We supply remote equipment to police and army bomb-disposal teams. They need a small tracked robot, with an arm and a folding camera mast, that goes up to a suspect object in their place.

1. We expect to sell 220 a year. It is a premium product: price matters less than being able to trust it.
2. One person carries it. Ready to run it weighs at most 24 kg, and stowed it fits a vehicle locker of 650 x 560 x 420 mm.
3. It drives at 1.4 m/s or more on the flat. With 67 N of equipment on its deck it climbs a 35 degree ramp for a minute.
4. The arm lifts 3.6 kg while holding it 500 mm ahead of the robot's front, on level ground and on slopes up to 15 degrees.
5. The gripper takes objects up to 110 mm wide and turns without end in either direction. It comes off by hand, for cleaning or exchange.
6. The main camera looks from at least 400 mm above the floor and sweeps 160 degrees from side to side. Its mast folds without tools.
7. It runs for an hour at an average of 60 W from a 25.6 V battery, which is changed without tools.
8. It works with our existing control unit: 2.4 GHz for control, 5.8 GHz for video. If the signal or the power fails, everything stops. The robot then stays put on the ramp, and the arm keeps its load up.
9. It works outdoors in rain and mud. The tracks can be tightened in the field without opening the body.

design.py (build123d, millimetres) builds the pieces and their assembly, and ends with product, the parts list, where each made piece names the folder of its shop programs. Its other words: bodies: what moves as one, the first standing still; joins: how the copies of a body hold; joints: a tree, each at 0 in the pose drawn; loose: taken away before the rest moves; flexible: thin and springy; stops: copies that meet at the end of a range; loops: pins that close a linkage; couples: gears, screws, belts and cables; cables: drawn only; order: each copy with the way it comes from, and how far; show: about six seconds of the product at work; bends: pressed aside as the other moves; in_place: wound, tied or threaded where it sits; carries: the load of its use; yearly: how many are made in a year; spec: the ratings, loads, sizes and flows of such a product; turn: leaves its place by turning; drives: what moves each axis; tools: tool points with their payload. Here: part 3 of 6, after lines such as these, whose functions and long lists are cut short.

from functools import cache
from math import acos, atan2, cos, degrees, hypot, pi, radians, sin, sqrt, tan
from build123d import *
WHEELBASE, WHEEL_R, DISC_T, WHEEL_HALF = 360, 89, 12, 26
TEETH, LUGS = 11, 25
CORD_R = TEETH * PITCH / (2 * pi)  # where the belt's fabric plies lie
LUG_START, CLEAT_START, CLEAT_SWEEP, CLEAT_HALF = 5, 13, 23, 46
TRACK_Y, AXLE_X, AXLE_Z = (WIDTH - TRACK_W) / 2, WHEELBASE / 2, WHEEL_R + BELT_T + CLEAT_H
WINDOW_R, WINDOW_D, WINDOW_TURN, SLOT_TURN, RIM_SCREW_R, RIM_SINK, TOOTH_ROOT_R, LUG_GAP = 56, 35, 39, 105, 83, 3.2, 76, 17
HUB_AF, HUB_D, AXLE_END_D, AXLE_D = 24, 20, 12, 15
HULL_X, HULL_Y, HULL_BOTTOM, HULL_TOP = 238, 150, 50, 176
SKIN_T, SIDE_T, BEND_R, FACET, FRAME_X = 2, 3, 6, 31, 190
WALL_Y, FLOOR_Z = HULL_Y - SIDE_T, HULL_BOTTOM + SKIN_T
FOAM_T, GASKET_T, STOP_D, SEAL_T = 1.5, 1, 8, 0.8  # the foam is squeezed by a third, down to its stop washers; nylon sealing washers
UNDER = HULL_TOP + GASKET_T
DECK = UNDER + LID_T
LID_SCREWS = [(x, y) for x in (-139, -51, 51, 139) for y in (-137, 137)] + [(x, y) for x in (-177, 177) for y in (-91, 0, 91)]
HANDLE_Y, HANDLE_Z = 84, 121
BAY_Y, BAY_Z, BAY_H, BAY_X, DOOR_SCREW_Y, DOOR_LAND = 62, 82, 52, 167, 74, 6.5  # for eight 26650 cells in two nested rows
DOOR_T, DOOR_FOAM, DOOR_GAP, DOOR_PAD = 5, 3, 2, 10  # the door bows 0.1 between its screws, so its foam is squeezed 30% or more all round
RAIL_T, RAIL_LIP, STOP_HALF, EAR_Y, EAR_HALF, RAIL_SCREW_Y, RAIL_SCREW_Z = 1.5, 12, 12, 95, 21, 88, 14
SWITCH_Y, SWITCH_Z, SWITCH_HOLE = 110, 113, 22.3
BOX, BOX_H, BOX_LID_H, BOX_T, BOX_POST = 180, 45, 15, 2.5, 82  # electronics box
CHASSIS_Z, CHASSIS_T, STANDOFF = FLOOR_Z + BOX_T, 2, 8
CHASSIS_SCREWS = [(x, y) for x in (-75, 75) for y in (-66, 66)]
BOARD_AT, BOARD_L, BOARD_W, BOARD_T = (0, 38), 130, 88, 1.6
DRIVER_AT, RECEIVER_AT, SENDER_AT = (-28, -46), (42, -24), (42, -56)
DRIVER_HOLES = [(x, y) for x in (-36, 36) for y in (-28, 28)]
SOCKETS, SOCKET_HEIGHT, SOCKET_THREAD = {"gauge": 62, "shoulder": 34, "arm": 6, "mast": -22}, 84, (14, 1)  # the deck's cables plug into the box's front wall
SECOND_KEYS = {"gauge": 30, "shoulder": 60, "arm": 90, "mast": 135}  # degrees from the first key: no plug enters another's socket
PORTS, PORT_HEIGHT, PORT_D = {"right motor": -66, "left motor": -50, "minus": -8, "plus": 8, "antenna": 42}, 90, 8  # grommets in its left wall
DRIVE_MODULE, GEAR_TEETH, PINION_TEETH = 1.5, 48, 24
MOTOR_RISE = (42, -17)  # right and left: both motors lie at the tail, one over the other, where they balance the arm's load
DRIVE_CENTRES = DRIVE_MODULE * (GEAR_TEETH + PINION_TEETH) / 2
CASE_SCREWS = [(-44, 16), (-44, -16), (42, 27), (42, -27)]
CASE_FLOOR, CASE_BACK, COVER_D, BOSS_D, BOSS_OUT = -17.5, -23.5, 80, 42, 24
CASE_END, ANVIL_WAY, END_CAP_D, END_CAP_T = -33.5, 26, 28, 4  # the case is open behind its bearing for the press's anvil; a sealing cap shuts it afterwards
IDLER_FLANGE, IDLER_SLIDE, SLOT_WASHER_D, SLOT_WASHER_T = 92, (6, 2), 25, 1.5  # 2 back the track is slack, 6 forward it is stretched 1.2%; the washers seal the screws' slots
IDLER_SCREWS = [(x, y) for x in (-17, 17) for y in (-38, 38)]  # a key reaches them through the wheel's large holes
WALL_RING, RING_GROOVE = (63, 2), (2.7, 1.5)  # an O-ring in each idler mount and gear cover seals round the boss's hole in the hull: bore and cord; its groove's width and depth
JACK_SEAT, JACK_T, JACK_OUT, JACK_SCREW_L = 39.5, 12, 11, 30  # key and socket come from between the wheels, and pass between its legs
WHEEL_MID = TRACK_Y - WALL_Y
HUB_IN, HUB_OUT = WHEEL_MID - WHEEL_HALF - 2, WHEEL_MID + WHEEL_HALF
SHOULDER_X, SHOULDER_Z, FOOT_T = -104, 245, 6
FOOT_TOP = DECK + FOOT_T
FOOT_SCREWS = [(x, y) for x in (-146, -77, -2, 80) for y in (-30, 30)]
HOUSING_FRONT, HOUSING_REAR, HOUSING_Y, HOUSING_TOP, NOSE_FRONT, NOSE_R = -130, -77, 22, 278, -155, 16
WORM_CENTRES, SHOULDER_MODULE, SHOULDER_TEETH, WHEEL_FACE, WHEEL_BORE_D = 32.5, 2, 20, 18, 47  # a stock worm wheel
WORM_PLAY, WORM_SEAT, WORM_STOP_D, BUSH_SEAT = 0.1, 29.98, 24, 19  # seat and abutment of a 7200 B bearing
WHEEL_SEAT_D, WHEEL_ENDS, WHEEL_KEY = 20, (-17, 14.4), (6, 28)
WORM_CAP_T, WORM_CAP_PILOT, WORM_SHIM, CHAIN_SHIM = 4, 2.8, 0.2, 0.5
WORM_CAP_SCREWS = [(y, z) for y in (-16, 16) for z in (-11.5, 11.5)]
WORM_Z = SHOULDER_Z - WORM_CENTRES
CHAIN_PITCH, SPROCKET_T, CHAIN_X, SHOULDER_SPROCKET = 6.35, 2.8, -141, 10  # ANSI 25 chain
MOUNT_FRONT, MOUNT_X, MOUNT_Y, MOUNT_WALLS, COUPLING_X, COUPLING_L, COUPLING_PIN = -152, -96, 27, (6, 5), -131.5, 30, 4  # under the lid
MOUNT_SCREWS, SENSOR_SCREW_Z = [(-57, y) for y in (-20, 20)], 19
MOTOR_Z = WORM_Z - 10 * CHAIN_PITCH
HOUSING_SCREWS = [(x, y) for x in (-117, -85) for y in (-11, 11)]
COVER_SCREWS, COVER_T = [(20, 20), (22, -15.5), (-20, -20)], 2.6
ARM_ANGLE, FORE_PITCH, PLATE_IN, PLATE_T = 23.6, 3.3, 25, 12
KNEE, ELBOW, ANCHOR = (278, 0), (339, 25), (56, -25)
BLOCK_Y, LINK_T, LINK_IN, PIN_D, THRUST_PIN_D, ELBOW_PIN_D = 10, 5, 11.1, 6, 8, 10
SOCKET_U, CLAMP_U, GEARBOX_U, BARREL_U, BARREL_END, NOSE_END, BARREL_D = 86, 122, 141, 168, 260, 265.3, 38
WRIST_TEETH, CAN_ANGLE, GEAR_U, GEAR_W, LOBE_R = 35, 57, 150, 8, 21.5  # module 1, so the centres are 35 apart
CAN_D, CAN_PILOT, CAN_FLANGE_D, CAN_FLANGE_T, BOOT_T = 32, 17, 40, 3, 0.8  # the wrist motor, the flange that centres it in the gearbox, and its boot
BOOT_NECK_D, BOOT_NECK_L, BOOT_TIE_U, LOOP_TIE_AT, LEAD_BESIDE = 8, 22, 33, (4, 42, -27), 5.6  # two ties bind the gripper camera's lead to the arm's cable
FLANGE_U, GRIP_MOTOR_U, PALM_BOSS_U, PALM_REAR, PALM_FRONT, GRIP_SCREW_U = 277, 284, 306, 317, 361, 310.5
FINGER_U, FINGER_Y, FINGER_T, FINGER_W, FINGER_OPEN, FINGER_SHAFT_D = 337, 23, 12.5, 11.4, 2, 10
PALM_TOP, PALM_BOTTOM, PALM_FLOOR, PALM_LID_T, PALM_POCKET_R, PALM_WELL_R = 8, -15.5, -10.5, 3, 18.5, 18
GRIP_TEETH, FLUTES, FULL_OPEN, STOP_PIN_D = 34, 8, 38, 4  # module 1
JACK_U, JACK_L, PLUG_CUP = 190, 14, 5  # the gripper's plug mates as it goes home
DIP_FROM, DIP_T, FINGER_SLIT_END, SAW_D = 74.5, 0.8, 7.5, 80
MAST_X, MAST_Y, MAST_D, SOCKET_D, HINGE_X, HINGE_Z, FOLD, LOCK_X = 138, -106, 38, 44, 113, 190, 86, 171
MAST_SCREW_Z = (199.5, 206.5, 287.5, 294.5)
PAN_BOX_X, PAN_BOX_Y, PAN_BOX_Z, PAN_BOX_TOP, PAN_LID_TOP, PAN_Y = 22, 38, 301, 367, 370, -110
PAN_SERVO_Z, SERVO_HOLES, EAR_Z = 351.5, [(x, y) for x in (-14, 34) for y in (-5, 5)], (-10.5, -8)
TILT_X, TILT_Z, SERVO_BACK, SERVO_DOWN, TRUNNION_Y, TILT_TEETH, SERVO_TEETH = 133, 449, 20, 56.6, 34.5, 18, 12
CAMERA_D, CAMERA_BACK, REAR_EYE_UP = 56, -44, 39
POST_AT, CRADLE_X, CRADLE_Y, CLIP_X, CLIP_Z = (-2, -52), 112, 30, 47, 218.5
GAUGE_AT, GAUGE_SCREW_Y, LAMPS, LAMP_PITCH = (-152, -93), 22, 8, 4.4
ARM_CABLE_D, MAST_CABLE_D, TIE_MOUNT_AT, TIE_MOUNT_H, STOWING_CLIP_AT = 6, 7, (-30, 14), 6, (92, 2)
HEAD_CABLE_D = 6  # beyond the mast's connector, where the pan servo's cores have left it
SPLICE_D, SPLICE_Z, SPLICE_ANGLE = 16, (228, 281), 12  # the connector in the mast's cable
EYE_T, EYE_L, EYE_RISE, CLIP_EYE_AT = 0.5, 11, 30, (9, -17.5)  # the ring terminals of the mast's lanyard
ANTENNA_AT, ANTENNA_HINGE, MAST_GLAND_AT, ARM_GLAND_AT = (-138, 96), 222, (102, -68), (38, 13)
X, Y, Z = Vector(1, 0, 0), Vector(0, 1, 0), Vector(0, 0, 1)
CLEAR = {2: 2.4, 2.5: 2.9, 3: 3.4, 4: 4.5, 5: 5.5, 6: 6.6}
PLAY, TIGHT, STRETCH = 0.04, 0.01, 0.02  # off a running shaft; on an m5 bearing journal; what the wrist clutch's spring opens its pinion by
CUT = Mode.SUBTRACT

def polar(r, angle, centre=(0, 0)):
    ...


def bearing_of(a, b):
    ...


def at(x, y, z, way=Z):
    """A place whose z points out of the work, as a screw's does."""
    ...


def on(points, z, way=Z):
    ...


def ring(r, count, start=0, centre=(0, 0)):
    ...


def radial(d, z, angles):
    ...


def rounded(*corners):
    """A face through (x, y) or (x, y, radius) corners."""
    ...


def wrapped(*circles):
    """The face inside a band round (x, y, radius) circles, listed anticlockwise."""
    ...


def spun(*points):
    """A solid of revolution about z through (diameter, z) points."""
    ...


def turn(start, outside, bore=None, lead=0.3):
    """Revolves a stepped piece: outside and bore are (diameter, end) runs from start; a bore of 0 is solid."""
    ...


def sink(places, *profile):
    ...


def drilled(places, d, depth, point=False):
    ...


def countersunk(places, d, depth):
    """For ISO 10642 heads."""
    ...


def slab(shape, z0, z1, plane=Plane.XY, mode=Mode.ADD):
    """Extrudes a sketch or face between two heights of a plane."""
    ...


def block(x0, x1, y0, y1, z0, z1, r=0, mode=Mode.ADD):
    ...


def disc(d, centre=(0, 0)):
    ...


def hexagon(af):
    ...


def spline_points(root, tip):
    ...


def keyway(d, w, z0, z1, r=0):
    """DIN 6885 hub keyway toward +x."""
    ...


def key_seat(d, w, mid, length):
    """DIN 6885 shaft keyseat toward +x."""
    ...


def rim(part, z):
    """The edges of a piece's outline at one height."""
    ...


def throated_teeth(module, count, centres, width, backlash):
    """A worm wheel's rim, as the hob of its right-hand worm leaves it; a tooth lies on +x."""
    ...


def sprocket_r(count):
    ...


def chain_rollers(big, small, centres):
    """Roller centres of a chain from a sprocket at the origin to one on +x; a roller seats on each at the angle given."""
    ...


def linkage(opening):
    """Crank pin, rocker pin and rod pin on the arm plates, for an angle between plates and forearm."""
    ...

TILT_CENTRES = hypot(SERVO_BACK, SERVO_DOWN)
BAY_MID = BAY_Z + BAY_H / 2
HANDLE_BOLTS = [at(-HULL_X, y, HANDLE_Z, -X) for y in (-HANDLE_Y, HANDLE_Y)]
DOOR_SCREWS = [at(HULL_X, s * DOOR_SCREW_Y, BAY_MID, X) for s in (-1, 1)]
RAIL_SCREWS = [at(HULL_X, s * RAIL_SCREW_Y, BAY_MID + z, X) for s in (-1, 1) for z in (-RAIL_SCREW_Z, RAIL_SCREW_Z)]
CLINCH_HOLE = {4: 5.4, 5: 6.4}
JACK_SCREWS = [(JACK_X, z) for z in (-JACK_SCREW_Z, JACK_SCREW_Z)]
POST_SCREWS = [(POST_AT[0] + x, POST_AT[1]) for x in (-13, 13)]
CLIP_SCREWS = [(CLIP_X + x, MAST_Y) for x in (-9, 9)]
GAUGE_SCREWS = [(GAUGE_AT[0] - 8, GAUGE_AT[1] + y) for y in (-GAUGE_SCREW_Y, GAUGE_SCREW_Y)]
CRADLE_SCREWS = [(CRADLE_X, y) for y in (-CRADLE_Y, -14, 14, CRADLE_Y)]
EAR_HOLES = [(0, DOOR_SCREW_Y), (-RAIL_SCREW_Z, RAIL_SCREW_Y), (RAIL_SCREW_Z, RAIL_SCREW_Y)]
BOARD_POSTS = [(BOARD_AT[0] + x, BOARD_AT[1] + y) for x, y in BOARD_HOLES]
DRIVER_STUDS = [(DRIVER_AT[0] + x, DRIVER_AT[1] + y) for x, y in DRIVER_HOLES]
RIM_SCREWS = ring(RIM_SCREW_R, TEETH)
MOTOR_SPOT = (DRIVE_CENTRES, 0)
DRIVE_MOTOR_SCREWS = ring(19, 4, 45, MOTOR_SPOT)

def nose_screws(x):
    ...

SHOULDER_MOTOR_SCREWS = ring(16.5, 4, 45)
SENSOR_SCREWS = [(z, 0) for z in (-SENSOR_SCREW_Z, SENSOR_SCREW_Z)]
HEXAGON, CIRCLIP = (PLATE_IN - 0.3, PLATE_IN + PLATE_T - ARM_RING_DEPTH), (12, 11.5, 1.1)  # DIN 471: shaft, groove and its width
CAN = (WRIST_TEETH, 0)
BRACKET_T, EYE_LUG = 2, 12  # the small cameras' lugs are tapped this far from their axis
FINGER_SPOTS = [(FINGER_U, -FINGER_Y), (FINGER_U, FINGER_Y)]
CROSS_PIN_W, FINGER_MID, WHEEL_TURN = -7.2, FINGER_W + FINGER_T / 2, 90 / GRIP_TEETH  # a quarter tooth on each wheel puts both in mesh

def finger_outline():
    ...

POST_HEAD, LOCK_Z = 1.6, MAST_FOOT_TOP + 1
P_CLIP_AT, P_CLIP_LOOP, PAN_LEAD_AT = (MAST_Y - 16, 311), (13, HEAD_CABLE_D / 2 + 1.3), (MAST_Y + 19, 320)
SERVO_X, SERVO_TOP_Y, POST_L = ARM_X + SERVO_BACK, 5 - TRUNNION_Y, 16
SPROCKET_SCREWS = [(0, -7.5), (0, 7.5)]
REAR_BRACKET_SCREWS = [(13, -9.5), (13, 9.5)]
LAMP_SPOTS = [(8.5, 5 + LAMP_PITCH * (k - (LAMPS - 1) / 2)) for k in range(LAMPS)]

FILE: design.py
def make_gauge_block():
    with BuildPart() as p:
        block(-14, 14, -27, 27, 0, 9, 1)
        block(-4, 12, -16, 24, 0, 6, 2.1, CUT)
        drilled(on(LAMP_SPOTS, 9), 3.1, 3)
        drilled(on([(-8, y - GAUGE_AT[1]) for _, y in GAUGE_SCREWS], 9), 3, 9)
    return p.part


# ---- Standard parts
@cache
def screw(kind, d, length):
    """cap: ISO 4762, button: ISO 7380, sunk: ISO 10642, set: ISO 4026, thumb: DIN 464."""
    tip = [(d, 0.12 * d - length), (0.76 * d, -length), (0, -length)]
    wide = {2: 3.8, 3: 5.5, 4: 7, 5: 8.5, 6: 10}[d]
    head, top = {"cap": ([(0.9 * wide, d), (wide, 0.9 * d), (wide, 0), (d, 0)], d), "sunk": ([(2.24 * d, 0), (d, -0.62 * d)], 0), "set": ([(d, 0)], 0),
                 "button": ([(0.8 * d, 0.55 * d), (1.45 * d, 0.36 * d), (1.9 * d, 0.08 * d), (1.9 * d, 0), (d, 0)], 0.55 * d),
                 "thumb": ([(15, 7), (16, 6.5), (16, 3.5), (8, 3.5), (8, 0), (d, 0)], 7)}[kind]
    with BuildPart() as p:
        add(spun((0, top), *head, *tip))
        if kind != "thumb":
            slab(hexagon({"cap": 0.8, "set": 0.5}.get(kind, 0.62) * d), top - (0.55 if kind == "cap" else 0.36) * d, top, mode=CUT)
    return p.part


@cache
def sleeve(bore, d, length, flange=0, thick=1):
    """A washer, spacer, seal or bush on z = 0."""
    with BuildPart() as p:
        turn(0, [(flange, thick), (d, length)] if flange else [(d, length)], [(bore, length)], 0)
    return p.part


def inner_ring(bore, d, width):
    return sleeve(bore, round(bore + 0.32 * (d - bore), 2), width)


def outer_ring(bore, d, width):
    return sleeve(round(bore + 0.36 * (d - bore), 2), d, width)


@cache
def nut(d, af, height, collar=0):
    with BuildPart() as p:
        slab(hexagon(af), 0, height)
        if collar:
            slab(disc(0.92 * af), height, height + collar)
        drilled([at(0, 0, height + collar)], d, height + collar)
    return p.part


@cache
def clinch_nut(d):
    with BuildPart() as p:
        turn(-0.9, [(CLINCH_HOLE[d], 0), ({4: 7.9, 5: 8.7}[d], 2)], [(d, 2)], 0)
    return p.part


@cache
def dowel(d, length):
    with BuildPart() as p:
        turn(0, [(d, length)], lead=0.1 * d)
    return p.part


@cache
def key(w, length):
    """DIN 6885 A, about the shaft's skin."""
    reach = (length - w) / 2
    with BuildPart() as p:
        slab(wrapped((0, -reach, w / 2), (0, reach, w / 2)), -0.6 * w, 0.4 * w, Plane.YZ)
        chamfer(faces().sort_by(Axis.X)[-1].edges(), 0.06 * w)
    return p.part


@cache
def clip_ring(bore, d, thick, gap):
    """A retaining ring, open toward +x."""
    with BuildPart() as p:
        add(sleeve(bore, d, thick))
        block(0, d, -gap / 2, gap / 2, 0, thick, mode=CUT)
    return p.part


def disc_spring(bore, d, thick, height):
    """As the nut presses it."""
    return spun((d, 0), (d, thick), (bore + 2, height), (bore, height), (bore, height - thick), (d - 2, 0))


def o_ring():
    return Solid.make_torus(13.1, 0.75)


def shoulder_screw(length):
    with BuildPart() as p:
        add(spun((0, 2.8), (5, 2.8), (8.5, 1.8), (10.5, 0.4), (10.5, 0), (PIN_D - PLAY, 0), (PIN_D - PLAY, -length), (4, -length), (4, -length - 5.5), (0, -length - 5.5)))
        slab(hexagon(3), 0.8, 3, mode=CUT)
    return p.part


def gland(d, af, height, bore):
    with BuildPart() as p:
        add(spun((bore, -8), (d, -8), (d, 0), (0.85 * af, 0), (0.85 * af, height - 6), (0.95 * af, height - 6), (0.9 * af, height - 2), (0.62 * af, height), (bore, height)))
        slab(hexagon(af) - disc(bore), 0, 0.16 * height)
        slab(hexagon(af) - disc(bore), 0.3 * height, height - 6)
    return p.part


def grommet(bore, d, wall):
    return spun((bore, 2), (d + 3, 2), (d + 5, 0), (d, 0), (d, -wall), (1.18 * d, -wall), (d, -wall - 2), (bore, -wall - 2))


def end_cap():
    """A rubber-covered steel cup, its closed face on z = 0."""
    with BuildPart() as p:
        turn(0, [(END_CAP_D, END_CAP_T)], [(0, 1.5), (END_CAP_D - 4, END_CAP_T)])
    return p.part


def spring_pin(d, length):
    with BuildPart() as p:
        turn(0, [(d, length)], [(0.6 * d, length)], 0)
    return p.part


def handle():
    half = [(0, 100), (-23, 100, 6), (-54, 56, 8)]
    inside = [(-40, 46, 10), (-25, 68, 10), (0, 68)]
    flip = lambda corners: [(c[0], -c[1], *c[2:]) for c in corners[::-1]]
    ripples = [corner for y in (-26, 0, 26) for corner in ((-40, y - 8, 30), (-38.6, y, 12), (-40, y + 8, 30))]  # between the fingers
    with BuildPart() as p:
        slab(rounded(*half, *flip(half), *flip(inside), *ripples, *inside), -14, 14)
        fillet([e for z in (-14, 14) for e in rim(p.part, z) if e.center().X < -0.1], 3)
        sink([at(-50, y, 0, -X) for y in (-HANDLE_Y, HANDLE_Y)], (14, 0), (14, -38), (CLEAR[6], -38), (CLEAR[6], -50), (0, -50))
    return p.part


def mast_clip():
    """A C-shaped spring clip on its foot."""
    z, r = CLIP_Z - DECK, MAST_D / 2
    half = [(15, 0), (15, 10), (12, 10), (12, 17, 3), (r + 3.4, z - 10, 18), (r + 3.4, z + 8, 14), (19, z + 18, 3), (22.5, z + 26), (19.7, z + 27.5), (15.5, z + 18, 5), (r, z + 7, 12), (r, z - 8, 14), (8, z - r, 8)]
    with BuildPart() as p:
        slab(rounded(*half, *[(-c[0], *c[1:]) for c in half[::-1]]), -16, 16, Plane.YZ)
        drilled(on([(x - CLIP_X, 0) for x, _ in CLIP_SCREWS], 0, -Z), 4, 10)
    return p.part


def hairpin():
    with BuildPart() as p:
        with BuildLine():
            FilletPolyline((0, 18), (0, -22), (9, -22), (9, -13), (2.9, -8), (4.1, -3.4), (4.1, 3), (2.6, 7), (7, 15), radius=2)
        with BuildSketch(Plane((0, 18, 0), z_dir=Y)):
            Circle(1)
        sweep()
    return p.part


def lanyard_eye():
    """A ring terminal, its crimp toward +x."""
    with BuildPart() as p:
        slab(wrapped((0, 0, 3.25), (5, 0, 1.5)), 0, EYE_T)
        slab(disc(3, (0, 1.6)) - disc(1.3, (0, 1.6)), 5, EYE_L, Plane.YZ)
        drilled([at(0, 0, EYE_T)], 3.2, EYE_T)
    return p.part


def cable_tie(*circles):
    with BuildPart() as p:
        slab(wrapped(*[(x, y, r + 0.8) for x, y, r in circles]), -1.25, 1.25)
        x, y, r = circles[0]
        block(x - 2, x + 2, y + r, y + r + 3.5, -2, 2)
        slab(wrapped(*circles), -3, 3, mode=CUT)
    return p.part


def plate_tie(s):
    t = 16.5 + 2.5 * (s + 1.25) / 259
    return cable_tie((PLATE_T - 0.1, t - 0.05, 0.15), (0.1, t - 0.05, 0.15), (-3.3, 10, 3.3), (0.1, 0.05 - t, 0.15), (PLATE_T - 0.1, 0.05 - t, 0.15))


def tie_mount():
    with BuildPart() as p:
        block(-9.5, 9.5, -9.5, 9.5, 0, 1.5, 1.5)
        block(-4.5, 4.5, -3, 3, 1.5, TIE_MOUNT_H)
        block(-1.5, 1.5, -3, 3, 2.5, TIE_MOUNT_H - 1.5, mode=CUT)
    return p.part


def circlip():
    """DIN 471, with its two eyes."""
    with BuildPart() as p:
        slab(disc(15.2, (0.4, 0)), 0, 1)
        for s in (-1, 1):
            slab(disc(4, (-7.2, 2.5 * s)), 0, 1)
            drilled([at(-7.4, 2.5 * s, 1)], 1.7, 1)
        drilled([at(0, 0, 1)], CIRCLIP[1], 1)
        block(-10, 0, -0.6, 0.6, 0, 1, mode=CUT)
    return p.part


def p_clip():
    with BuildPart() as p:
        block(-7, 7, -6, 13, 0, 1.1)
        slab(disc(HEAD_CABLE_D + 2.6, P_CLIP_LOOP) - disc(HEAD_CABLE_D + 0.2, P_CLIP_LOOP), -7, 7, Plane.YZ)
        drilled([at(0, 0, 1.1)], CLEAR[4], 1.1)
    return p.part


# ---- Bought units
def gearmotor(runs, pilot, shaft_d, screws, d):
    """The case, behind its mounting face at z = 0: runs of (diameter, length) from that face back."""
    with BuildPart() as p:
        z, sections = 0, []
        for across, length in runs:
            sections.insert(0, (across, z))
            z -= length
        turn(z, sections + [(pilot, 2)] * bool(pilot), lead=0.6)
        drilled([at(0, 0, 2)], shaft_d + 0.1, 14)
        drilled(on(screws, 0), d, 2.5 * d)
    return p.part


def motor_shaft(d, length, flat=0):
    with BuildPart() as p:
        turn(-11.9, [(d, length)])
        if flat:
            block(d / 2 - 0.5, d, -d, d, length - flat, length, mode=CUT)
    return p.part


DRIVE_MOTOR_RUNS = [(52, 48), (50, 92), (44, 4), (48, 14)]  # gearhead, motor, end shield and brake
DRIVE_MOTOR_L, SHOULDER_MOTOR_L, WRIST_MOTOR_L, GRIP_MOTOR_L = sum(length for _, length in DRIVE_MOTOR_RUNS), 122, 90, 74
DRIVE_MOTOR_HOLES = [(x - DRIVE_CENTRES, y) for x, y in DRIVE_MOTOR_SCREWS]


def motor_boot():
    """Shrunk over the wrist motor from the clamp back onto its cable."""
    front, tail, inside, outside = CLAMP_U - GEARBOX_U - 0.2, -WRIST_MOTOR_L, CAN_D / 2 + 0.025, CAN_D / 2 + BOOT_T
    with BuildPart() as p:
        with BuildSketch(Plane.XZ):
            add(rounded((inside, front), (outside, front), (outside, tail + 4, 3), (BOOT_NECK_D / 2, tail - 6, 6), (BOOT_NECK_D / 2, tail - BOOT_NECK_L), (ARM_CABLE_D / 2 + 0.1, tail - BOOT_NECK_L),
                        (ARM_CABLE_D / 2 + 0.1, tail - 3), (6.025, tail - 0.05), (6.025, tail + 3.95), (12.025, tail + 3.95), (inside, tail + 7.95)))
        revolve(axis=Axis.Z)
    return p.part


def drive_motor_shaft():
    with BuildPart() as p:
        turn(-11.9, [(15, 7), (12, 17.9)])
        key_seat(12, 4, 12.5, 10)
        drilled([at(0, 0, 17.9)], 4, 10)
    return p.part


def pinned_shaft(d, length, pin):
    with BuildPart() as p:
        add(motor_shaft(d, length))
        drilled(radial(d, pin, [0]), 3, d)
    return p.part


@cache
def sprocket(count, bore, hub=0):
    """ANSI 25, a roller's seat on +x."""
    r = sprocket_r(count)
    with BuildPart() as p:
        slab(disc(2 * r + 3), -SPROCKET_T / 2, SPROCKET_T / 2)
        for k in range(count):
            slab(wrapped((*polar(r, 360 * k / count), 1.72), (*polar(r + 2.5, 360 * k / count), 2.7)), -2, 2, mode=CUT)
        if hub:
            slab(disc(hub), SPROCKET_T / 2, 8.5)
            drilled(radial(hub, 5, [90]), 3, hub)
        drilled([at(0, 0, 9)], bore, 12)
    return p.part


@cache
def shoulder_wheel():
    with BuildPart() as p:
        add(Rot(0, 0, -90 - ARM_ANGLE) * throated_teeth(SHOULDER_MODULE, SHOULDER_TEETH, WORM_CENTRES, WHEEL_FACE, WORM_PLAY))
        turn(WHEEL_ENDS[0], [(30, WHEEL_ENDS[1])])
        drilled([at(0, 0, WHEEL_ENDS[1])], WHEEL_SEAT_D, WHEEL_ENDS[1] - WHEEL_ENDS[0])
        keyway(WHEEL_SEAT_D, WHEEL_KEY[0], *WHEEL_ENDS)
    return p.part


@cache
def finger_wheel():
    with BuildPart() as p:
        add(throated_teeth(1, GRIP_TEETH, FINGER_Y, 8, WORM_PLAY))
        turn(PALM_FLOOR + 0.1, [(18, PALM_TOP - 2.1)])
        drilled([at(0, 0, PALM_TOP)], FINGER_SHAFT_D, PALM_TOP - PALM_FLOOR)
        drilled(radial(18, CROSS_PIN_W, [-WHEEL_TURN]), STOP_PIN_D, 18)
    return p.part


def torque_limiter():
    with BuildPart() as p:
        turn(0, [(16, 8), (32, COUPLING_L - 8), (16, COUPLING_L)], [(10, 13), (0, COUPLING_L - 13), (10, COUPLING_L)])
        drilled([s for z in (COUPLING_PIN, COUPLING_L - COUPLING_PIN) for s in radial(16, z, [0])], 3, 16)
    return p.part


def angle_sensor():
    with BuildPart() as p:
        slab(wrapped((-SENSOR_SCREW_Z, 0, 4), (0, -0.01, 14), (SENSOR_SCREW_Z, 0, 4), (0, 0.01, 14)), 0, 2.5)
        turn(2.5, [(28, 18)])
        drilled([at(0, 0, 0, -Z)], 10.1, 12)
        drilled(on(SENSOR_SCREWS, 2.5), CLEAR[3], 2.5)
    return p.part


def sensor_rotor():
    with BuildPart() as p:
        turn(1.1, [(10, 11.9)])
        slab(disc(6) - rounded((2.52, -3), (4, -3), (4, 3), (2.52, 3)), 1, 10.5, mode=CUT)
    return p.part


HORN_SCREWS = ring(5.5, 4, 20)


def camera_sprocket(turned):
    with BuildPart() as p:
        add(Rot(0, 0, turned) * sprocket(TILT_TEETH, PIN_D))
        countersunk(on([(z, x) for x, z in SPROCKET_SCREWS], SPROCKET_T / 2), 3, SPROCKET_T)
    return p.part


def servo_sprocket():
    with BuildPart() as p:
        add(sprocket(SERVO_TEETH, 4))
        drilled(on(HORN_SCREWS, SPROCKET_T / 2), CLEAR[3], SPROCKET_T)
    return p.part


def chain(big, small, centres):
    rollers, links = chain_rollers(big, small, centres)[0], []
    for k, (a, b) in enumerate(zip(rollers, rollers[1:] + rollers[:1])):
        plate, z = wrapped((*a, 2.6 + 0.2 * (k % 2)), (*b, 2.6 + 0.2 * (k % 2))), (2.3, 1.6)[k % 2]
        links += [Solid.extrude(Pos(0, 0, h) * plate, Z * 0.8) for h in (z, -z - 0.8)] + [Pos(*a) * spun((0, -3.7), (2.2, -3.7), (2.2, -2), (3.3, -2), (3.3, 2), (2.2, 2), (2.2, 3.7), (0, 3.7))]
    return links[0].fuse(*links[1:])


ROD_L, ACTUATOR_GEARS, ACTUATOR_FRONT, STROKE = 149, 25, 128, 85


def actuator_case():
    """Its rear eye at the origin and its rod toward +x; the motor lies on top, and the closed rod stops short of the gears."""
    with BuildPart() as p:
        slab(wrapped((0, 0, 8.5), (12, 0, 9.5)), -BLOCK_Y, BLOCK_Y)
        slab(rounded((-12, -14, 4), (16, -14, 4), (16, 14, 4), (-12, 14, 4)), 12, ACTUATOR_FRONT, Plane.YZ)
        slab(wrapped((0, 0, 15), (25, 0, 16.5)), 9, ACTUATOR_GEARS, Plane.YZ)
        slab(disc(32, (25, 0)), ACTUATOR_GEARS, 104, Plane.YZ)
        drilled([at(0, 0, BLOCK_Y)], ELBOW_PIN_D, 2 * BLOCK_Y)
        drilled([at(ACTUATOR_FRONT, 0, 0, X)], 12.1, ACTUATOR_FRONT - ACTUATOR_GEARS)
    return p.part


def actuator_rod():
    with BuildPart() as p:
        slab(disc(12), -ROD_L, -34, Plane.YZ)
        slab(hexagon(9), -34, -28, Plane.YZ)
        slab(disc(8), -28, -7, Plane.YZ)
        slab(disc(18), -4.9, 4.9)
        drilled([at(0, 0, 5)], THRUST_PIN_D, 10)
    return p.part


def finger_dip():
    """The rubber that a fingertip is dipped in, for its grip."""
    tip = finger_outline() & rounded((DIP_FROM - 3, -30), (110, -30), (110, 10), (DIP_FROM - 3, 10))
    with BuildSketch() as skin:
        add(tip)
        offset(amount=DIP_T)
    with BuildPart() as p:
        slab(skin.sketch, -FINGER_T / 2 - DIP_T, FINGER_T / 2 + DIP_T)
        block(0, DIP_FROM, -30, 10, -FINGER_T, FINGER_T, mode=CUT)
        slab(tip, -FINGER_T / 2, FINGER_T / 2, mode=CUT)
    return p.part


def slip_coupling():
    with BuildPart() as p:
        turn(0, [(16, 17)])
        slab(disc(4) - rounded((1.5, -3), (3, -3), (3, 3), (1.5, 3)), 0, 7.5, mode=CUT)
        slab(disc(6) - rounded((2.5, -3), (4, -3), (4, 3), (2.5, 3)), 8, 17, mode=CUT)
    return p.part

@cache
def servo_case():
    """Standard size; the output stands on the origin."""
    with BuildPart() as p:
        block(-10.2, 30.2, -10, 10, -38, 0, 1.5)
        block(-17, 37, -9, 9, *EAR_Z, 1)
        drilled(on(SERVO_HOLES, EAR_Z[1]), CLEAR[3], 3)
        drilled([at(0, 0, 0)], 6.1, 8)
    return p.part


def servo_spline():
    with BuildPart() as p:
        slab(disc(6), -7.9, 0.5)
        slab(rounded(*spline_points(5.4, 5.9)), 0.5, 6)
    return p.part


def servo_horn():
    with BuildPart() as p:
        turn(-7.9, [(6, 0.5), (16, 5)], lead=0)
        drilled(on(HORN_SCREWS, 5), 3, 4.5)
    return p.part


def main_camera():
    """With its hood, ring of infrared lamps and cable gland; z forward."""
    with BuildPart() as p:
        add(spun((0, CAMERA_BACK), (CAMERA_D, CAMERA_BACK), (CAMERA_D, 12), (54, 12), (54, 15), (CAMERA_D, 15), (CAMERA_D, 32), (54, 33), (48, 33), (46, 24), (24, 24), (24, 28), (19, 28), (17, 25), (0, 25)))
        fillet(rim(p.part, CAMERA_BACK), 9)
        with Locations(*on(ring(17.5, 14), 24)):
            add(spun((0, 0), (5, 0), (5, 1.5), (3, 3), (0, 3.4)))
        slab(hexagon(13), CAMERA_BACK - 9, CAMERA_BACK)
        add(spun((0, CAMERA_BACK - 9), (12, CAMERA_BACK - 9), (8, CAMERA_BACK - 13), (0, CAMERA_BACK - 13)))
        drilled(on(REAR_BRACKET_SCREWS, CAMERA_BACK, -Z), 3, 7)
    return p.part


@cache
def small_camera():
    with BuildPart() as p:
        add(spun((0, -10), (14, -10), (18, -7.5), (18, -1), (17, -0.5), (18, 0), (18, 2), (15, 11), (11, 11), (10, 10), (0, 10.6)))
        block(-EYE_LUG - 2.5, -8, -2.5, 2.5, -1.5, 2.5)
        drilled([at(-EYE_LUG, 0, 2.5)], 2, 4)
    return p.part


def antenna_base():
    with BuildPart() as p:
        turn(UNDER - 10 - ANTENNA_HINGE, [(12, -7)])
        block(-4, 4, -2, 2, -7, 4, 1)
        drilled([at(0, -2, 0, -Y)], 3.1, 4)
    return p.part


def antenna_whip():
    with BuildPart() as p:
        add(spun((0, -4.5), (12.5, -4.5), (12.5, 12), (11.6, 39), (8.5, 69), (5.5, 70), (5.4, 108), (0, 108)))
        fillet(rim(p.part, 108), 2.4)
        for d, z in ((12.2, 31), (12.1, 34.5), (12, 38), (5.8, 99)):
            add(up(z) * Solid.make_torus(d / 2, 0.6), mode=CUT)
        block(-7, 7, -2.1, 2.1, -5, 6, mode=CUT)
        slab(disc(3), -3, 3, Plane.XZ)
    return p.part


BOX_CORNERS = [(x, y) for x in (-BOX_POST, BOX_POST) for y in (-BOX_POST, BOX_POST)]
BOX_SOCKETS = [at(-BOX / 2, y, SOCKET_HEIGHT, -X) for y in SOCKETS.values()]
BOX_PORTS = [at(x, -BOX / 2, PORT_HEIGHT, -Y) for x in PORTS.values()]


def box_shell(height, up):
    """A half of the stock enclosure, with its corner posts; no cable passes its lid."""
    with BuildPart() as p:
        block(-BOX / 2, BOX / 2, -BOX / 2, BOX / 2, 0, height, 8)
        block(BOX_T - BOX / 2, BOX / 2 - BOX_T, BOX_T - BOX / 2, BOX / 2 - BOX_T, BOX_T * up, height - BOX_T * (not up), 5.5, CUT)
        for spot in BOX_CORNERS:
            slab(disc(13, spot), 0, height)
        if up:
            drilled(on(BOX_CORNERS, height), 4, 12)
            drilled(on(CHASSIS_SCREWS, BOX_T), CLEAR[4], BOX_T)
            drilled([Pos(0, 0, -FLOOR_Z) * place for place in BOX_SOCKETS], SOCKET_THREAD[0] + 0.2, BOX_T)
            drilled([Pos(0, 0, -FLOOR_Z) * place for place in BOX_PORTS], PORT_D, BOX_T)
        else:
            sink(on(BOX_CORNERS, height), (8, 0), (8, -7), (CLEAR[4], -7), (CLEAR[4], -height), (0, -height))
    return p.part


def module(length, width, height, r=2):
    with BuildPart() as p:
        block(-length / 2, length / 2, -width / 2, width / 2, 0, height, r)
    return p.part


FUSE_AT = (HULL_X - 13, 6 - BAY_Y, BAY_Z + 14)


def battery():
    """Its fuse and a finger grip lie in the corners that the nested cells leave."""
    x, y, z = FUSE_AT
    with BuildPart() as p:
        block(BAY_X + 0.1, HULL_X - 0.1, 0.5 - BAY_Y, BAY_Y - 0.5, BAY_Z, BAY_Z + BAY_H - 0.5)
        fillet(edges(), 2)
        block(x, HULL_X, y - 2.6, y + 2.6, z - 9.6, z + 9.6, mode=CUT)
        block(HULL_X - 6, HULL_X, y - 4.5, y + 4.5, z - 5, z + 5, mode=CUT)
        block(HULL_X - 14, HULL_X, BAY_Y - 12, BAY_Y - 2.5, BAY_MID + 3, BAY_MID + 21, mode=CUT)
    return p.part


def panel_socket(name):
    with BuildPart() as p:
        turn(-12, [(SOCKET_THREAD[0], 0), (18, 3)], [(0, -7), (9, -3), (9.8, -1.5), (9, 3)], 0)
        for angle in (0, SECOND_KEYS[name]):
            slab(wrapped((0, 0, 0.65), (*polar(4.9, angle), 0.65)), -7, 3, mode=CUT)
    return p.part


def cable_plug(name):
    """Slim enough for the deck's glands; its latch springs into the socket's groove."""
    with BuildPart() as p:
        turn(-6.9, [(8.96, -2.8), (9.6, -1.55), (8.96, 3), (13, 28), (10, 36)], lead=0)
        for angle in (0, SECOND_KEYS[name]):
            slab(wrapped((0, 0, 0.6), (*polar(4.8, angle), 0.6)), -6.9, 3)
    return p.part


def mast_connector():
    low, high = SPLICE_Z
    return spun((0, low), (SPLICE_D - 4, low), (SPLICE_D, low + 4), (SPLICE_D, high - 18), (10, high - 10), (9, high), (0, high))


def power_jack():
    with BuildPart() as p:
        turn(JACK_U, [(10 - PLAY, JACK_U + JACK_L)], [(0, JACK_U + 4), (5.6, JACK_U + JACK_L)])
    return p.part


def power_plug():
    tail = GRIP_MOTOR_U - GRIP_MOTOR_L
    with BuildPart() as p:
        turn(tail - PLUG_CUP - 10, [(5.5, tail - PLUG_CUP), (20, tail)])
    return p.part


def shaft_collar():
    with BuildPart() as p:
        add(sleeve(ELBOW_PIN_D, 20, 8))
        drilled(radial(20, 4, [0]), 4, 6)
    return p.part


def track_driver():
    with BuildPart() as p:
        block(-40, 40, -32, 32, 0, 3.2, 2)
        block(-36, 36, -22, 22, 3.2, 14, 1)
        for y in range(-18, 19, 6):
            block(-18, 18, y - 1, y + 1, 14, 21)
        for x in (-30, 28):
            block(x - 5, x + 5, -18, 18, 14, 20)
        drilled(on(DRIVER_HOLES, 3.2), CLEAR[3], 3.2)
    return p.part


def main_switch():
    with BuildPart() as p:
        turn(-26, [(18, -12), (22, 0), (28, 20)], lead=0.5)
        sink([at(0, 0, 20)], (23, 0), (23, -12), (17, -12), (16, -7), (0, -7))
    return p.part


def charge_gauge():
    with BuildPart() as p:
        block(-3, 11.5, -14.5, 23, 1, 6, 2)
        with Locations(*on(LAMP_SPOTS, 6)):
            add(spun((0, 0), (3, 0), (3, 2.8), (2, 3.5), (0, 3.7)))
    return p.part


OUT = Rot(90, 0, 0)  # z toward the left side
FLIP = Rot(180, 0, 0)
ARM = Pos(SHOULDER_X, 0, SHOULDER_Z) * Rot(0, -ARM_ANGLE, 0) * OUT
SHOULDER = Pos(SHOULDER_X, 0, SHOULDER_Z) * OUT
CRANK_PIN, ROCKER_PIN, ROD_EYE = linkage(ARM_ANGLE + FORE_PITCH)
ROCKER = ARM * Pos(*KNEE) * Rot(0, 0, bearing_of(KNEE, ROCKER_PIN))
LINK = ARM * Pos(*ROCKER_PIN) * Rot(0, 0, bearing_of(ROCKER_PIN, CRANK_PIN))
ACTUATOR = ARM * Pos(*ANCHOR) * Rot(0, 0, bearing_of(ANCHOR, ROD_EYE))
ROD = ARM * Pos(*ROD_EYE) * Rot(0, 0, bearing_of(ANCHOR, ROD_EYE))
FORE = Pos((ARM * Pos(*ELBOW)).position) * Rot(0, FORE_PITCH - 90, 0)
WRIST = FORE * Rot(0, 0, CAN_ANGLE)
CLUTCH = WRIST * Pos(*CAN) * Rot(0, 0, CAN_ANGLE)
WRIST_MOTOR = WRIST * Pos(*CAN, GEARBOX_U)
PALM = FORE * Plane(origin=(0, 0, 0), x_dir=Z, z_dir=X).location
WORM = Pos(SHOULDER_X, 0, WORM_Z) * Plane(origin=(0, 0, 0), x_dir=Z, z_dir=X).location
WORM_CAP = Plane((HOUSING_REAR, 0, WORM_Z), x_dir=Y, z_dir=X).location
SHOULDER_MOTOR, SENSOR = (Pos(x, 0, MOTOR_Z) * Rot(0, -90, 0) for x in (MOUNT_X, MOUNT_FRONT))
JACKSHAFT = Plane((0, 0, MOTOR_Z), x_dir=Z, z_dir=X).location
SHOULDER_SPROCKETS = [Pos(CHAIN_X, 0, z) * Plane(origin=(0, 0, 0), x_dir=Y, z_dir=X).location for z in (WORM_Z, MOTOR_Z)]
GRIP_WORM_AT = FORE * Rot(0, 0, 180 - GRIP_TEETH * FINGER_OPEN)
FINGER_SHAFTS = [PALM * Pos(*spot) * Rot(0, 0, 90 + s * FINGER_OPEN) for spot, s in zip(FINGER_SPOTS, (-1, 1))]
FINGER_WHEELS = [shaft * Rot(0, 0, WHEEL_TURN) for shaft in FINGER_SHAFTS]
FINGERS = [PALM * Pos(*spot, FINGER_MID) * over * Rot(0, 0, FINGER_OPEN) for spot, over in zip(FINGER_SPOTS, (FLIP, Location()))]
MAST, PAN = Pos(MAST_X, MAST_Y, 0), Pos(MAST_X, PAN_Y, 0)
PAN_SERVO = PAN * Pos(0, 0, PAN_SERVO_Z) * Rot(0, 0, 90)
TILT = Pos(TILT_X, PAN_Y, TILT_Z) * Rot(0, -90, 0)
TILT_SERVO = PAN * Plane((SERVO_X, SERVO_TOP_Y, TILT_Z - SERVO_DOWN), x_dir=-X, z_dir=-Y).location
CHAIN_TURN, TILT_SEATS = bearing_of((0, 0), (SERVO_BACK, -SERVO_DOWN)), chain_rollers(TILT_TEETH, SERVO_TEETH, TILT_CENTRES)[1]
TILT_CHAIN = Pos(TILT_X, PAN_Y - TRUNNION_Y - SPROCKET_T / 2, TILT_Z) * OUT
SERVO_SPROCKET = TILT_CHAIN * Rot(0, 0, CHAIN_TURN) * Pos(TILT_CENTRES, 0) * Rot(0, 0, TILT_SEATS[1])
REAR_EYE = TILT * Pos(REAR_EYE_UP, 0, CAMERA_BACK - BRACKET_T - 1.5) * FLIP
# Corners, z outward: right and left rear are driven, right and left front idle.
CORNERS = [Plane((x * AXLE_X, s * WALL_Y, AXLE_Z), x_dir=X * s, z_dir=Y * s).location for x, s in ((1, 1), (1, -1), (-1, 1), (-1, -1))]
TOOTH_TURN = 90 - degrees(LUG_START / CORD_R) - 2.5 * 360 / TEETH
WHEEL_TURNS = (-TOOTH_TURN, 180 + TOOTH_TURN + 360 / TEETH, -TOOTH_TURN, 180 + TOOTH_TURN)
WHEELS = [c * Rot(0, 0, a) for c, a in zip(CORNERS, WHEEL_TURNS)]
CASE_TURNS = (180 + MOTOR_RISE[0], -MOTOR_RISE[1])
CASES = [c * Rot(0, 0, a) for c, a in zip(CORNERS, CASE_TURNS)]
PINIONS = [c * Pos(*MOTOR_SPOT) * Rot(0, 0, (180 - (a - b) * GEAR_TEETH) / PINION_TEETH) for c, a, b in zip(CASES, WHEEL_TURNS, CASE_TURNS)]
JACKS = [CORNERS[2] * Pos(0, 0, SIDE_T), CORNERS[3] * Pos(0, 0, SIDE_T) * Rot(0, 0, 180)]
RAILS = [Plane((0, s * (BAY_Y + RAIL_T), BAY_MID), x_dir=X, z_dir=-Y * s).location for s in (1, -1)]
CHASSIS_TOP = CHASSIS_Z + CHASSIS_T
BOARD_TOP = CHASSIS_Z + STANDOFF + BOARD_T
DOOR = Plane((HULL_X, 0, BAY_MID), x_dir=Y, z_dir=X).location
TIES, STAY_TIES, SPLICE_AT = (38, 165, 250), (102, 168, 205), polar((MAST_D + SPLICE_D) / 2, SPLICE_ANGLE, (MAST_X, MAST_Y))
DECK_CABLE_Z = DECK + TIE_MOUNT_H + ARM_CABLE_D / 2 + 0.2
LANYARD_EYES = [Plane((MAST_X + SOCKET_D / 2, MAST_Y, MAST_SCREW_Z[1]), x_dir=-Y, z_dir=X).location * Rot(0, 0, -EYE_RISE),
                Plane((LOCK_X + CLIP_EYE_AT[0], MAST_Y + CLIP_EYE_AT[1], LOCK_Z), x_dir=X, z_dir=-Y).location]
FLOOR_SCREWS, PROP_SCREWS = on(CHASSIS_SCREWS, HULL_BOTTOM, -Z), on(CRADLE_SCREWS + CLIP_SCREWS, UNDER, -Z)


def up(z):
    return Pos(0, 0, z)


def both(frame, z):
    """Two places that face away from a frame's middle plane."""
    return [frame * up(z), frame * FLIP * up(z)]


def within(frame, places, lift=0):
    return [frame * place * up(lift) for place in places]


def lifted(places, z):
    return [place * up(z) for place in places]


# ---- Where each copy sits
PLACES = {
    # Hull
    "Hull wrap": [Location()],
    "Right hull side": [Pos(0, HULL_Y, 0) * OUT],
    "Left hull side": [Pos(0, -WALL_Y, 0) * OUT],
    "Deck frame": [up(HULL_TOP - SIDE_T)],
    "Frame nut": on(LID_SCREWS, HULL_TOP - SIDE_T, -Z),
    "Handle": [Pos(-HULL_X, 0, HANDLE_Z)],
    "Handle bolt": lifted(HANDLE_BOLTS, 12),
    "Handle washer": [place * up(-SKIN_T) * FLIP for place in HANDLE_BOLTS],
    "Handle nut": [place * up(-SKIN_T - 1.6) * FLIP for place in HANDLE_BOLTS],
    "Main switch": [at(HULL_X, SWITCH_Y, SWITCH_Z, X)],
    "Switch nut": [Plane((HULL_X - SKIN_T, SWITCH_Y, SWITCH_Z), x_dir=Z, z_dir=-X).location],
    "Battery rail": RAILS,
    "Rail nut": [n for rail in RAILS for n in within(rail, [at(HULL_X - SKIN_T - RAIL_T, z, BAY_Y + RAIL_T - y, -X) for z, y in EAR_HOLES])],
    "Sealing washer": RAIL_SCREWS + lifted(DOOR_SCREWS, DOOR_GAP + DOOR_T) + FLOOR_SCREWS + PROP_SCREWS,
    "Rail screw, thread lock": lifted(RAIL_SCREWS, SEAL_T),
    "Battery": [Location()],
    "Main fuse": [Pos(*FUSE_AT) * Rot(0, 90, 0)],
    "Door gasket": [DOOR * up(DOOR_GAP - DOOR_FOAM)],
    "Door spacer": DOOR_SCREWS,
    "Gasket stop": on(LID_SCREWS, HULL_TOP),
    "Battery door": [DOOR * up(DOOR_GAP)],
    "Door thumb screw": lifted(DOOR_SCREWS, DOOR_GAP + DOOR_T + SEAL_T),
    # Track drives
    "Gear case": CASES,
    "Gear cover": CASES,
    "Gear case cap": lifted(CASES, CASE_END),
    "Idler mount": CORNERS[2:],
    "Wall O-ring": lifted(CORNERS, -RING_GROOVE[1] / 2),
    "Gear case screw, thread lock": [s for c in CASES for s in within(c, on(CASE_SCREWS, SIDE_T))],
    "Idler washer": [s for c in CORNERS[2:] for s in within(c, on(IDLER_SCREWS, SIDE_T))],
    "Idler screw, nylon patch": [s for c in CORNERS[2:] for s in within(c, on(IDLER_SCREWS, SIDE_T + SLOT_WASHER_T))],
    "Jack block": JACKS,
    "Jack block screw, thread lock": [s for c in JACKS for s in within(c, on(JACK_SCREWS, -SIDE_T, -Z))],
    "Jack screw": [c * at(BOSS_D / 2 + JACK_SCREW_L, 0, JACK_OUT, X) for c in JACKS],
    "Jack lock nut": [c * Plane((JACK_SEAT, 0, JACK_OUT), x_dir=Y, z_dir=X).location for c in JACKS],
    "Axle bearing outer ring": lifted(CORNERS, 4) + lifted(CORNERS[:2], CASE_FLOOR - 9.5) + lifted(CORNERS[2:], -21),
    "Axle bearing inner ring": lifted(CORNERS, 4) + lifted(CORNERS[:2], CASE_FLOOR - 9.5) + lifted(CORNERS[2:], -21),
    "Axle seal": lifted(CORNERS, BOSS_OUT - 7.4),
    "Idler circlip": lifted(CORNERS[2:], -22.25),
    "Drive axle": WHEELS[:2],
    "Idler axle": WHEELS[2:],
    "Axle gear": WHEELS[:2],
    "Gear key": [w * Pos(AXLE_D / 2, 0, -12) for w in WHEELS[:2]],
    "Drive motor": [c * Pos(*MOTOR_SPOT, CASE_BACK) for c in CASES],
    "Drive motor shaft": lifted(PINIONS, CASE_BACK),
    "Drive motor screw, thread lock": [s for c in CASES for s in within(c, on(DRIVE_MOTOR_SCREWS, CASE_FLOOR))],
    "Motor pinion": PINIONS,
    "Pinion key": [p * Pos(6, 0, CASE_BACK + 12.5) for p in PINIONS],
    "Pinion washer": lifted(PINIONS, -5.5),
    "Pinion screw, thread lock": lifted(PINIONS, -4),
    # Wheels and tracks
    "Hub key": [w * Pos(AXLE_END_D / 2 - 0.01, 0, WHEEL_MID - 6) for w in WHEELS],
    "Wheel hub": WHEELS,
    "Track sprocket": lifted(WHEELS, WHEEL_MID),
    "Wheel disc": lifted(WHEELS, WHEEL_MID),
    "Rim screw, nylon patch": [s for w in WHEELS for s in within(w, on(RIM_SCREWS, WHEEL_MID + WHEEL_HALF - RIM_SINK))],
    "Axle washer": lifted(WHEELS, HUB_OUT),
    "Axle screw, thread lock": lifted(WHEELS, HUB_OUT + 1.2),
    "Track": [Pos(0, s * TRACK_Y, AXLE_Z) for s in (1, -1)],
    "Track carcass": [Pos(0, s * TRACK_Y, AXLE_Z) for s in (1, -1)],
    # Electronics
    "Electronics box": [up(FLOOR_Z)],
    "Electronics box lid": [up(FLOOR_Z + BOX_H)],
    "Box lid screw": on(BOX_CORNERS, FLOOR_Z + BOX_H + BOX_LID_H - 7),
    **{f"{name.title()} {half}": [place] for name, place in zip(SOCKETS, BOX_SOCKETS) for half in ("socket", "plug")},
    "Socket nut": [place * up(-BOX_T) * FLIP for place in BOX_SOCKETS],
    "Box grommet": BOX_PORTS,
    "Chassis plate": [up(CHASSIS_Z)],
    "Chassis nut": on(CHASSIS_SCREWS, CHASSIS_TOP),
    "Chassis screw, nylon patch": lifted(FLOOR_SCREWS, SEAL_T),
    "Board standoff": on(BOARD_POSTS, CHASSIS_Z),
    "Arm board": [Pos(*BOARD_AT, CHASSIS_Z + STANDOFF)],
    "Board screw, nylon patch": on(BOARD_POSTS, BOARD_TOP),
    "Track driver": [Pos(*DRIVER_AT, CHASSIS_TOP)],
    "Driver stud": on(DRIVER_STUDS, CHASSIS_Z),
    "Driver nut": on(DRIVER_STUDS, CHASSIS_TOP + 3.2),
    "Receiver": [Pos(*RECEIVER_AT, CHASSIS_TOP)],
    "Video transmitter": [Pos(*SENDER_AT, CHASSIS_TOP)],
    # Lid and deck
    "Lid gasket": [up(HULL_TOP)],
    "Lid": [up(UNDER)],
    "Lid screw, nylon patch": on(LID_SCREWS, DECK),
    "Foot nut": on(FOOT_SCREWS[2:], UNDER, -Z),
    "Rest post": [Pos(*POST_AT, DECK)],
    "Post foot": [Pos(*POST_AT, DECK)],
    "Post screw, thread lock": [at(*POST_AT, DECK, -Z)],
    "Post foot screw, thread lock": on(POST_SCREWS, DECK + 4),
    "Cradle post": [Pos(CRADLE_X, s * CRADLE_Y, DECK) for s in (-1, 1)],
    "Cradle saddle": [Pos(CRADLE_X, 0, DECK)],
    "Cradle screw, nylon patch": lifted(PROP_SCREWS[:4], SEAL_T),
    "Mast clip": [Pos(CLIP_X, MAST_Y, DECK)],
    "Clip screw, nylon patch": lifted(PROP_SCREWS[4:], SEAL_T),
    "Gauge block": [Pos(*GAUGE_AT, DECK)],
    "Charge gauge": [Pos(*GAUGE_AT, DECK)],
    "Gauge screw, thread lock": on(GAUGE_SCREWS, UNDER, -Z),
    "Antenna gland": [Pos(*ANTENNA_AT, DECK)],
    "Antenna gland nut": [at(*ANTENNA_AT, UNDER, -Z)],
    "Antenna base": [Pos(*ANTENNA_AT, ANTENNA_HINGE)],
    "Antenna whip": [Pos(*ANTENNA_AT, ANTENNA_HINGE)],
    "Mast gland": [Pos(*MAST_GLAND_AT, DECK)],
    "Mast gland nut": [at(*MAST_GLAND_AT, UNDER, -Z)],
    "Arm gland": [at(*ARM_GLAND_AT, UNDER, -Z)],
    "Arm gland nut": [Pos(*ARM_GLAND_AT, DECK)],
    "Tie mount": [Pos(*TIE_MOUNT_AT, DECK)],
    "Deck cable tie": [Plane((*TIE_MOUNT_AT, DECK), x_dir=Y, z_dir=X).location],
    "Stowing clip": [Pos(*STOWING_CLIP_AT, DECK + 1)],
    # Shoulder
    "Foot plate": [up(DECK)],
    "Foot front screw, thread lock": on(FOOT_SCREWS[:2], FOOT_TOP),
    "Foot screw, thread lock": on(FOOT_SCREWS[2:], FOOT_TOP),
    "Shoulder housing": [Location()],
    "Housing screw, thread lock": on(HOUSING_SCREWS, DECK, -Z),
    "Shoulder cover": [SHOULDER * up(-HOUSING_Y)],
    "Shoulder cover screw, thread lock": within(SHOULDER, on(COVER_SCREWS, -HOUSING_Y - COVER_T, -Z)),
    "Shoulder nose": [Location()],
    "Nose screw, thread lock": nose_screws(NOSE_FRONT),
    "Nose bush": [at(NOSE_FRONT + 1, 0, WORM_Z, X)],
    "Shoulder bush": [SHOULDER * up(14.5), SHOULDER * FLIP * up(17.1)],
    "Worm bearing outer ring": [WORM * up(15), WORM * up(-24)],
    "Worm bearing inner ring": [WORM * up(15), WORM * up(-24)],
    "Worm shim": [WORM_CAP * up(-WORM_CAP_PILOT - WORM_SHIM)],
    "Worm cap": [WORM_CAP],
    "Worm cap screw, thread lock": within(WORM_CAP, on(WORM_CAP_SCREWS, WORM_CAP_T)),
    "Shoulder worm": [WORM],
    "Shoulder sprocket": SHOULDER_SPROCKETS,
    "Sprocket pin": [s * at(0, -7, 5, Y) for s in SHOULDER_SPROCKETS],
    "Shoulder chain": [SHOULDER_SPROCKETS[0] * Rot(0, 0, -90)],
    "Motor mount": [Location()],
    "Chain shim": on(FOOT_SCREWS[:2] + MOUNT_SCREWS, UNDER, -Z),
    "Mount screw, thread lock": on(MOUNT_SCREWS, FOOT_TOP),
    "Shoulder motor": [SHOULDER_MOTOR],
    "Shoulder motor shaft": [SHOULDER_MOTOR],
    "Shoulder motor screw, thread lock": within(SHOULDER_MOTOR, on(SHOULDER_MOTOR_SCREWS, MOUNT_WALLS[1])),
    "Shoulder clutch": [JACKSHAFT * up(COUPLING_X)],
    "Clutch pin": [JACKSHAFT * at(-8, 0, COUPLING_X + z, X) for z in (COUPLING_PIN, COUPLING_L - COUPLING_PIN)],
    "Jackshaft": [JACKSHAFT],
    "Jackshaft bush": [JACKSHAFT * up(MOUNT_FRONT)],
    "Shoulder sensor": [SENSOR],
    "Shoulder sensor rotor": [SENSOR],
    "Sensor screw, thread lock": within(SENSOR, on(SENSOR_SCREWS, 2.5)),
    "Shoulder shaft": [ARM],
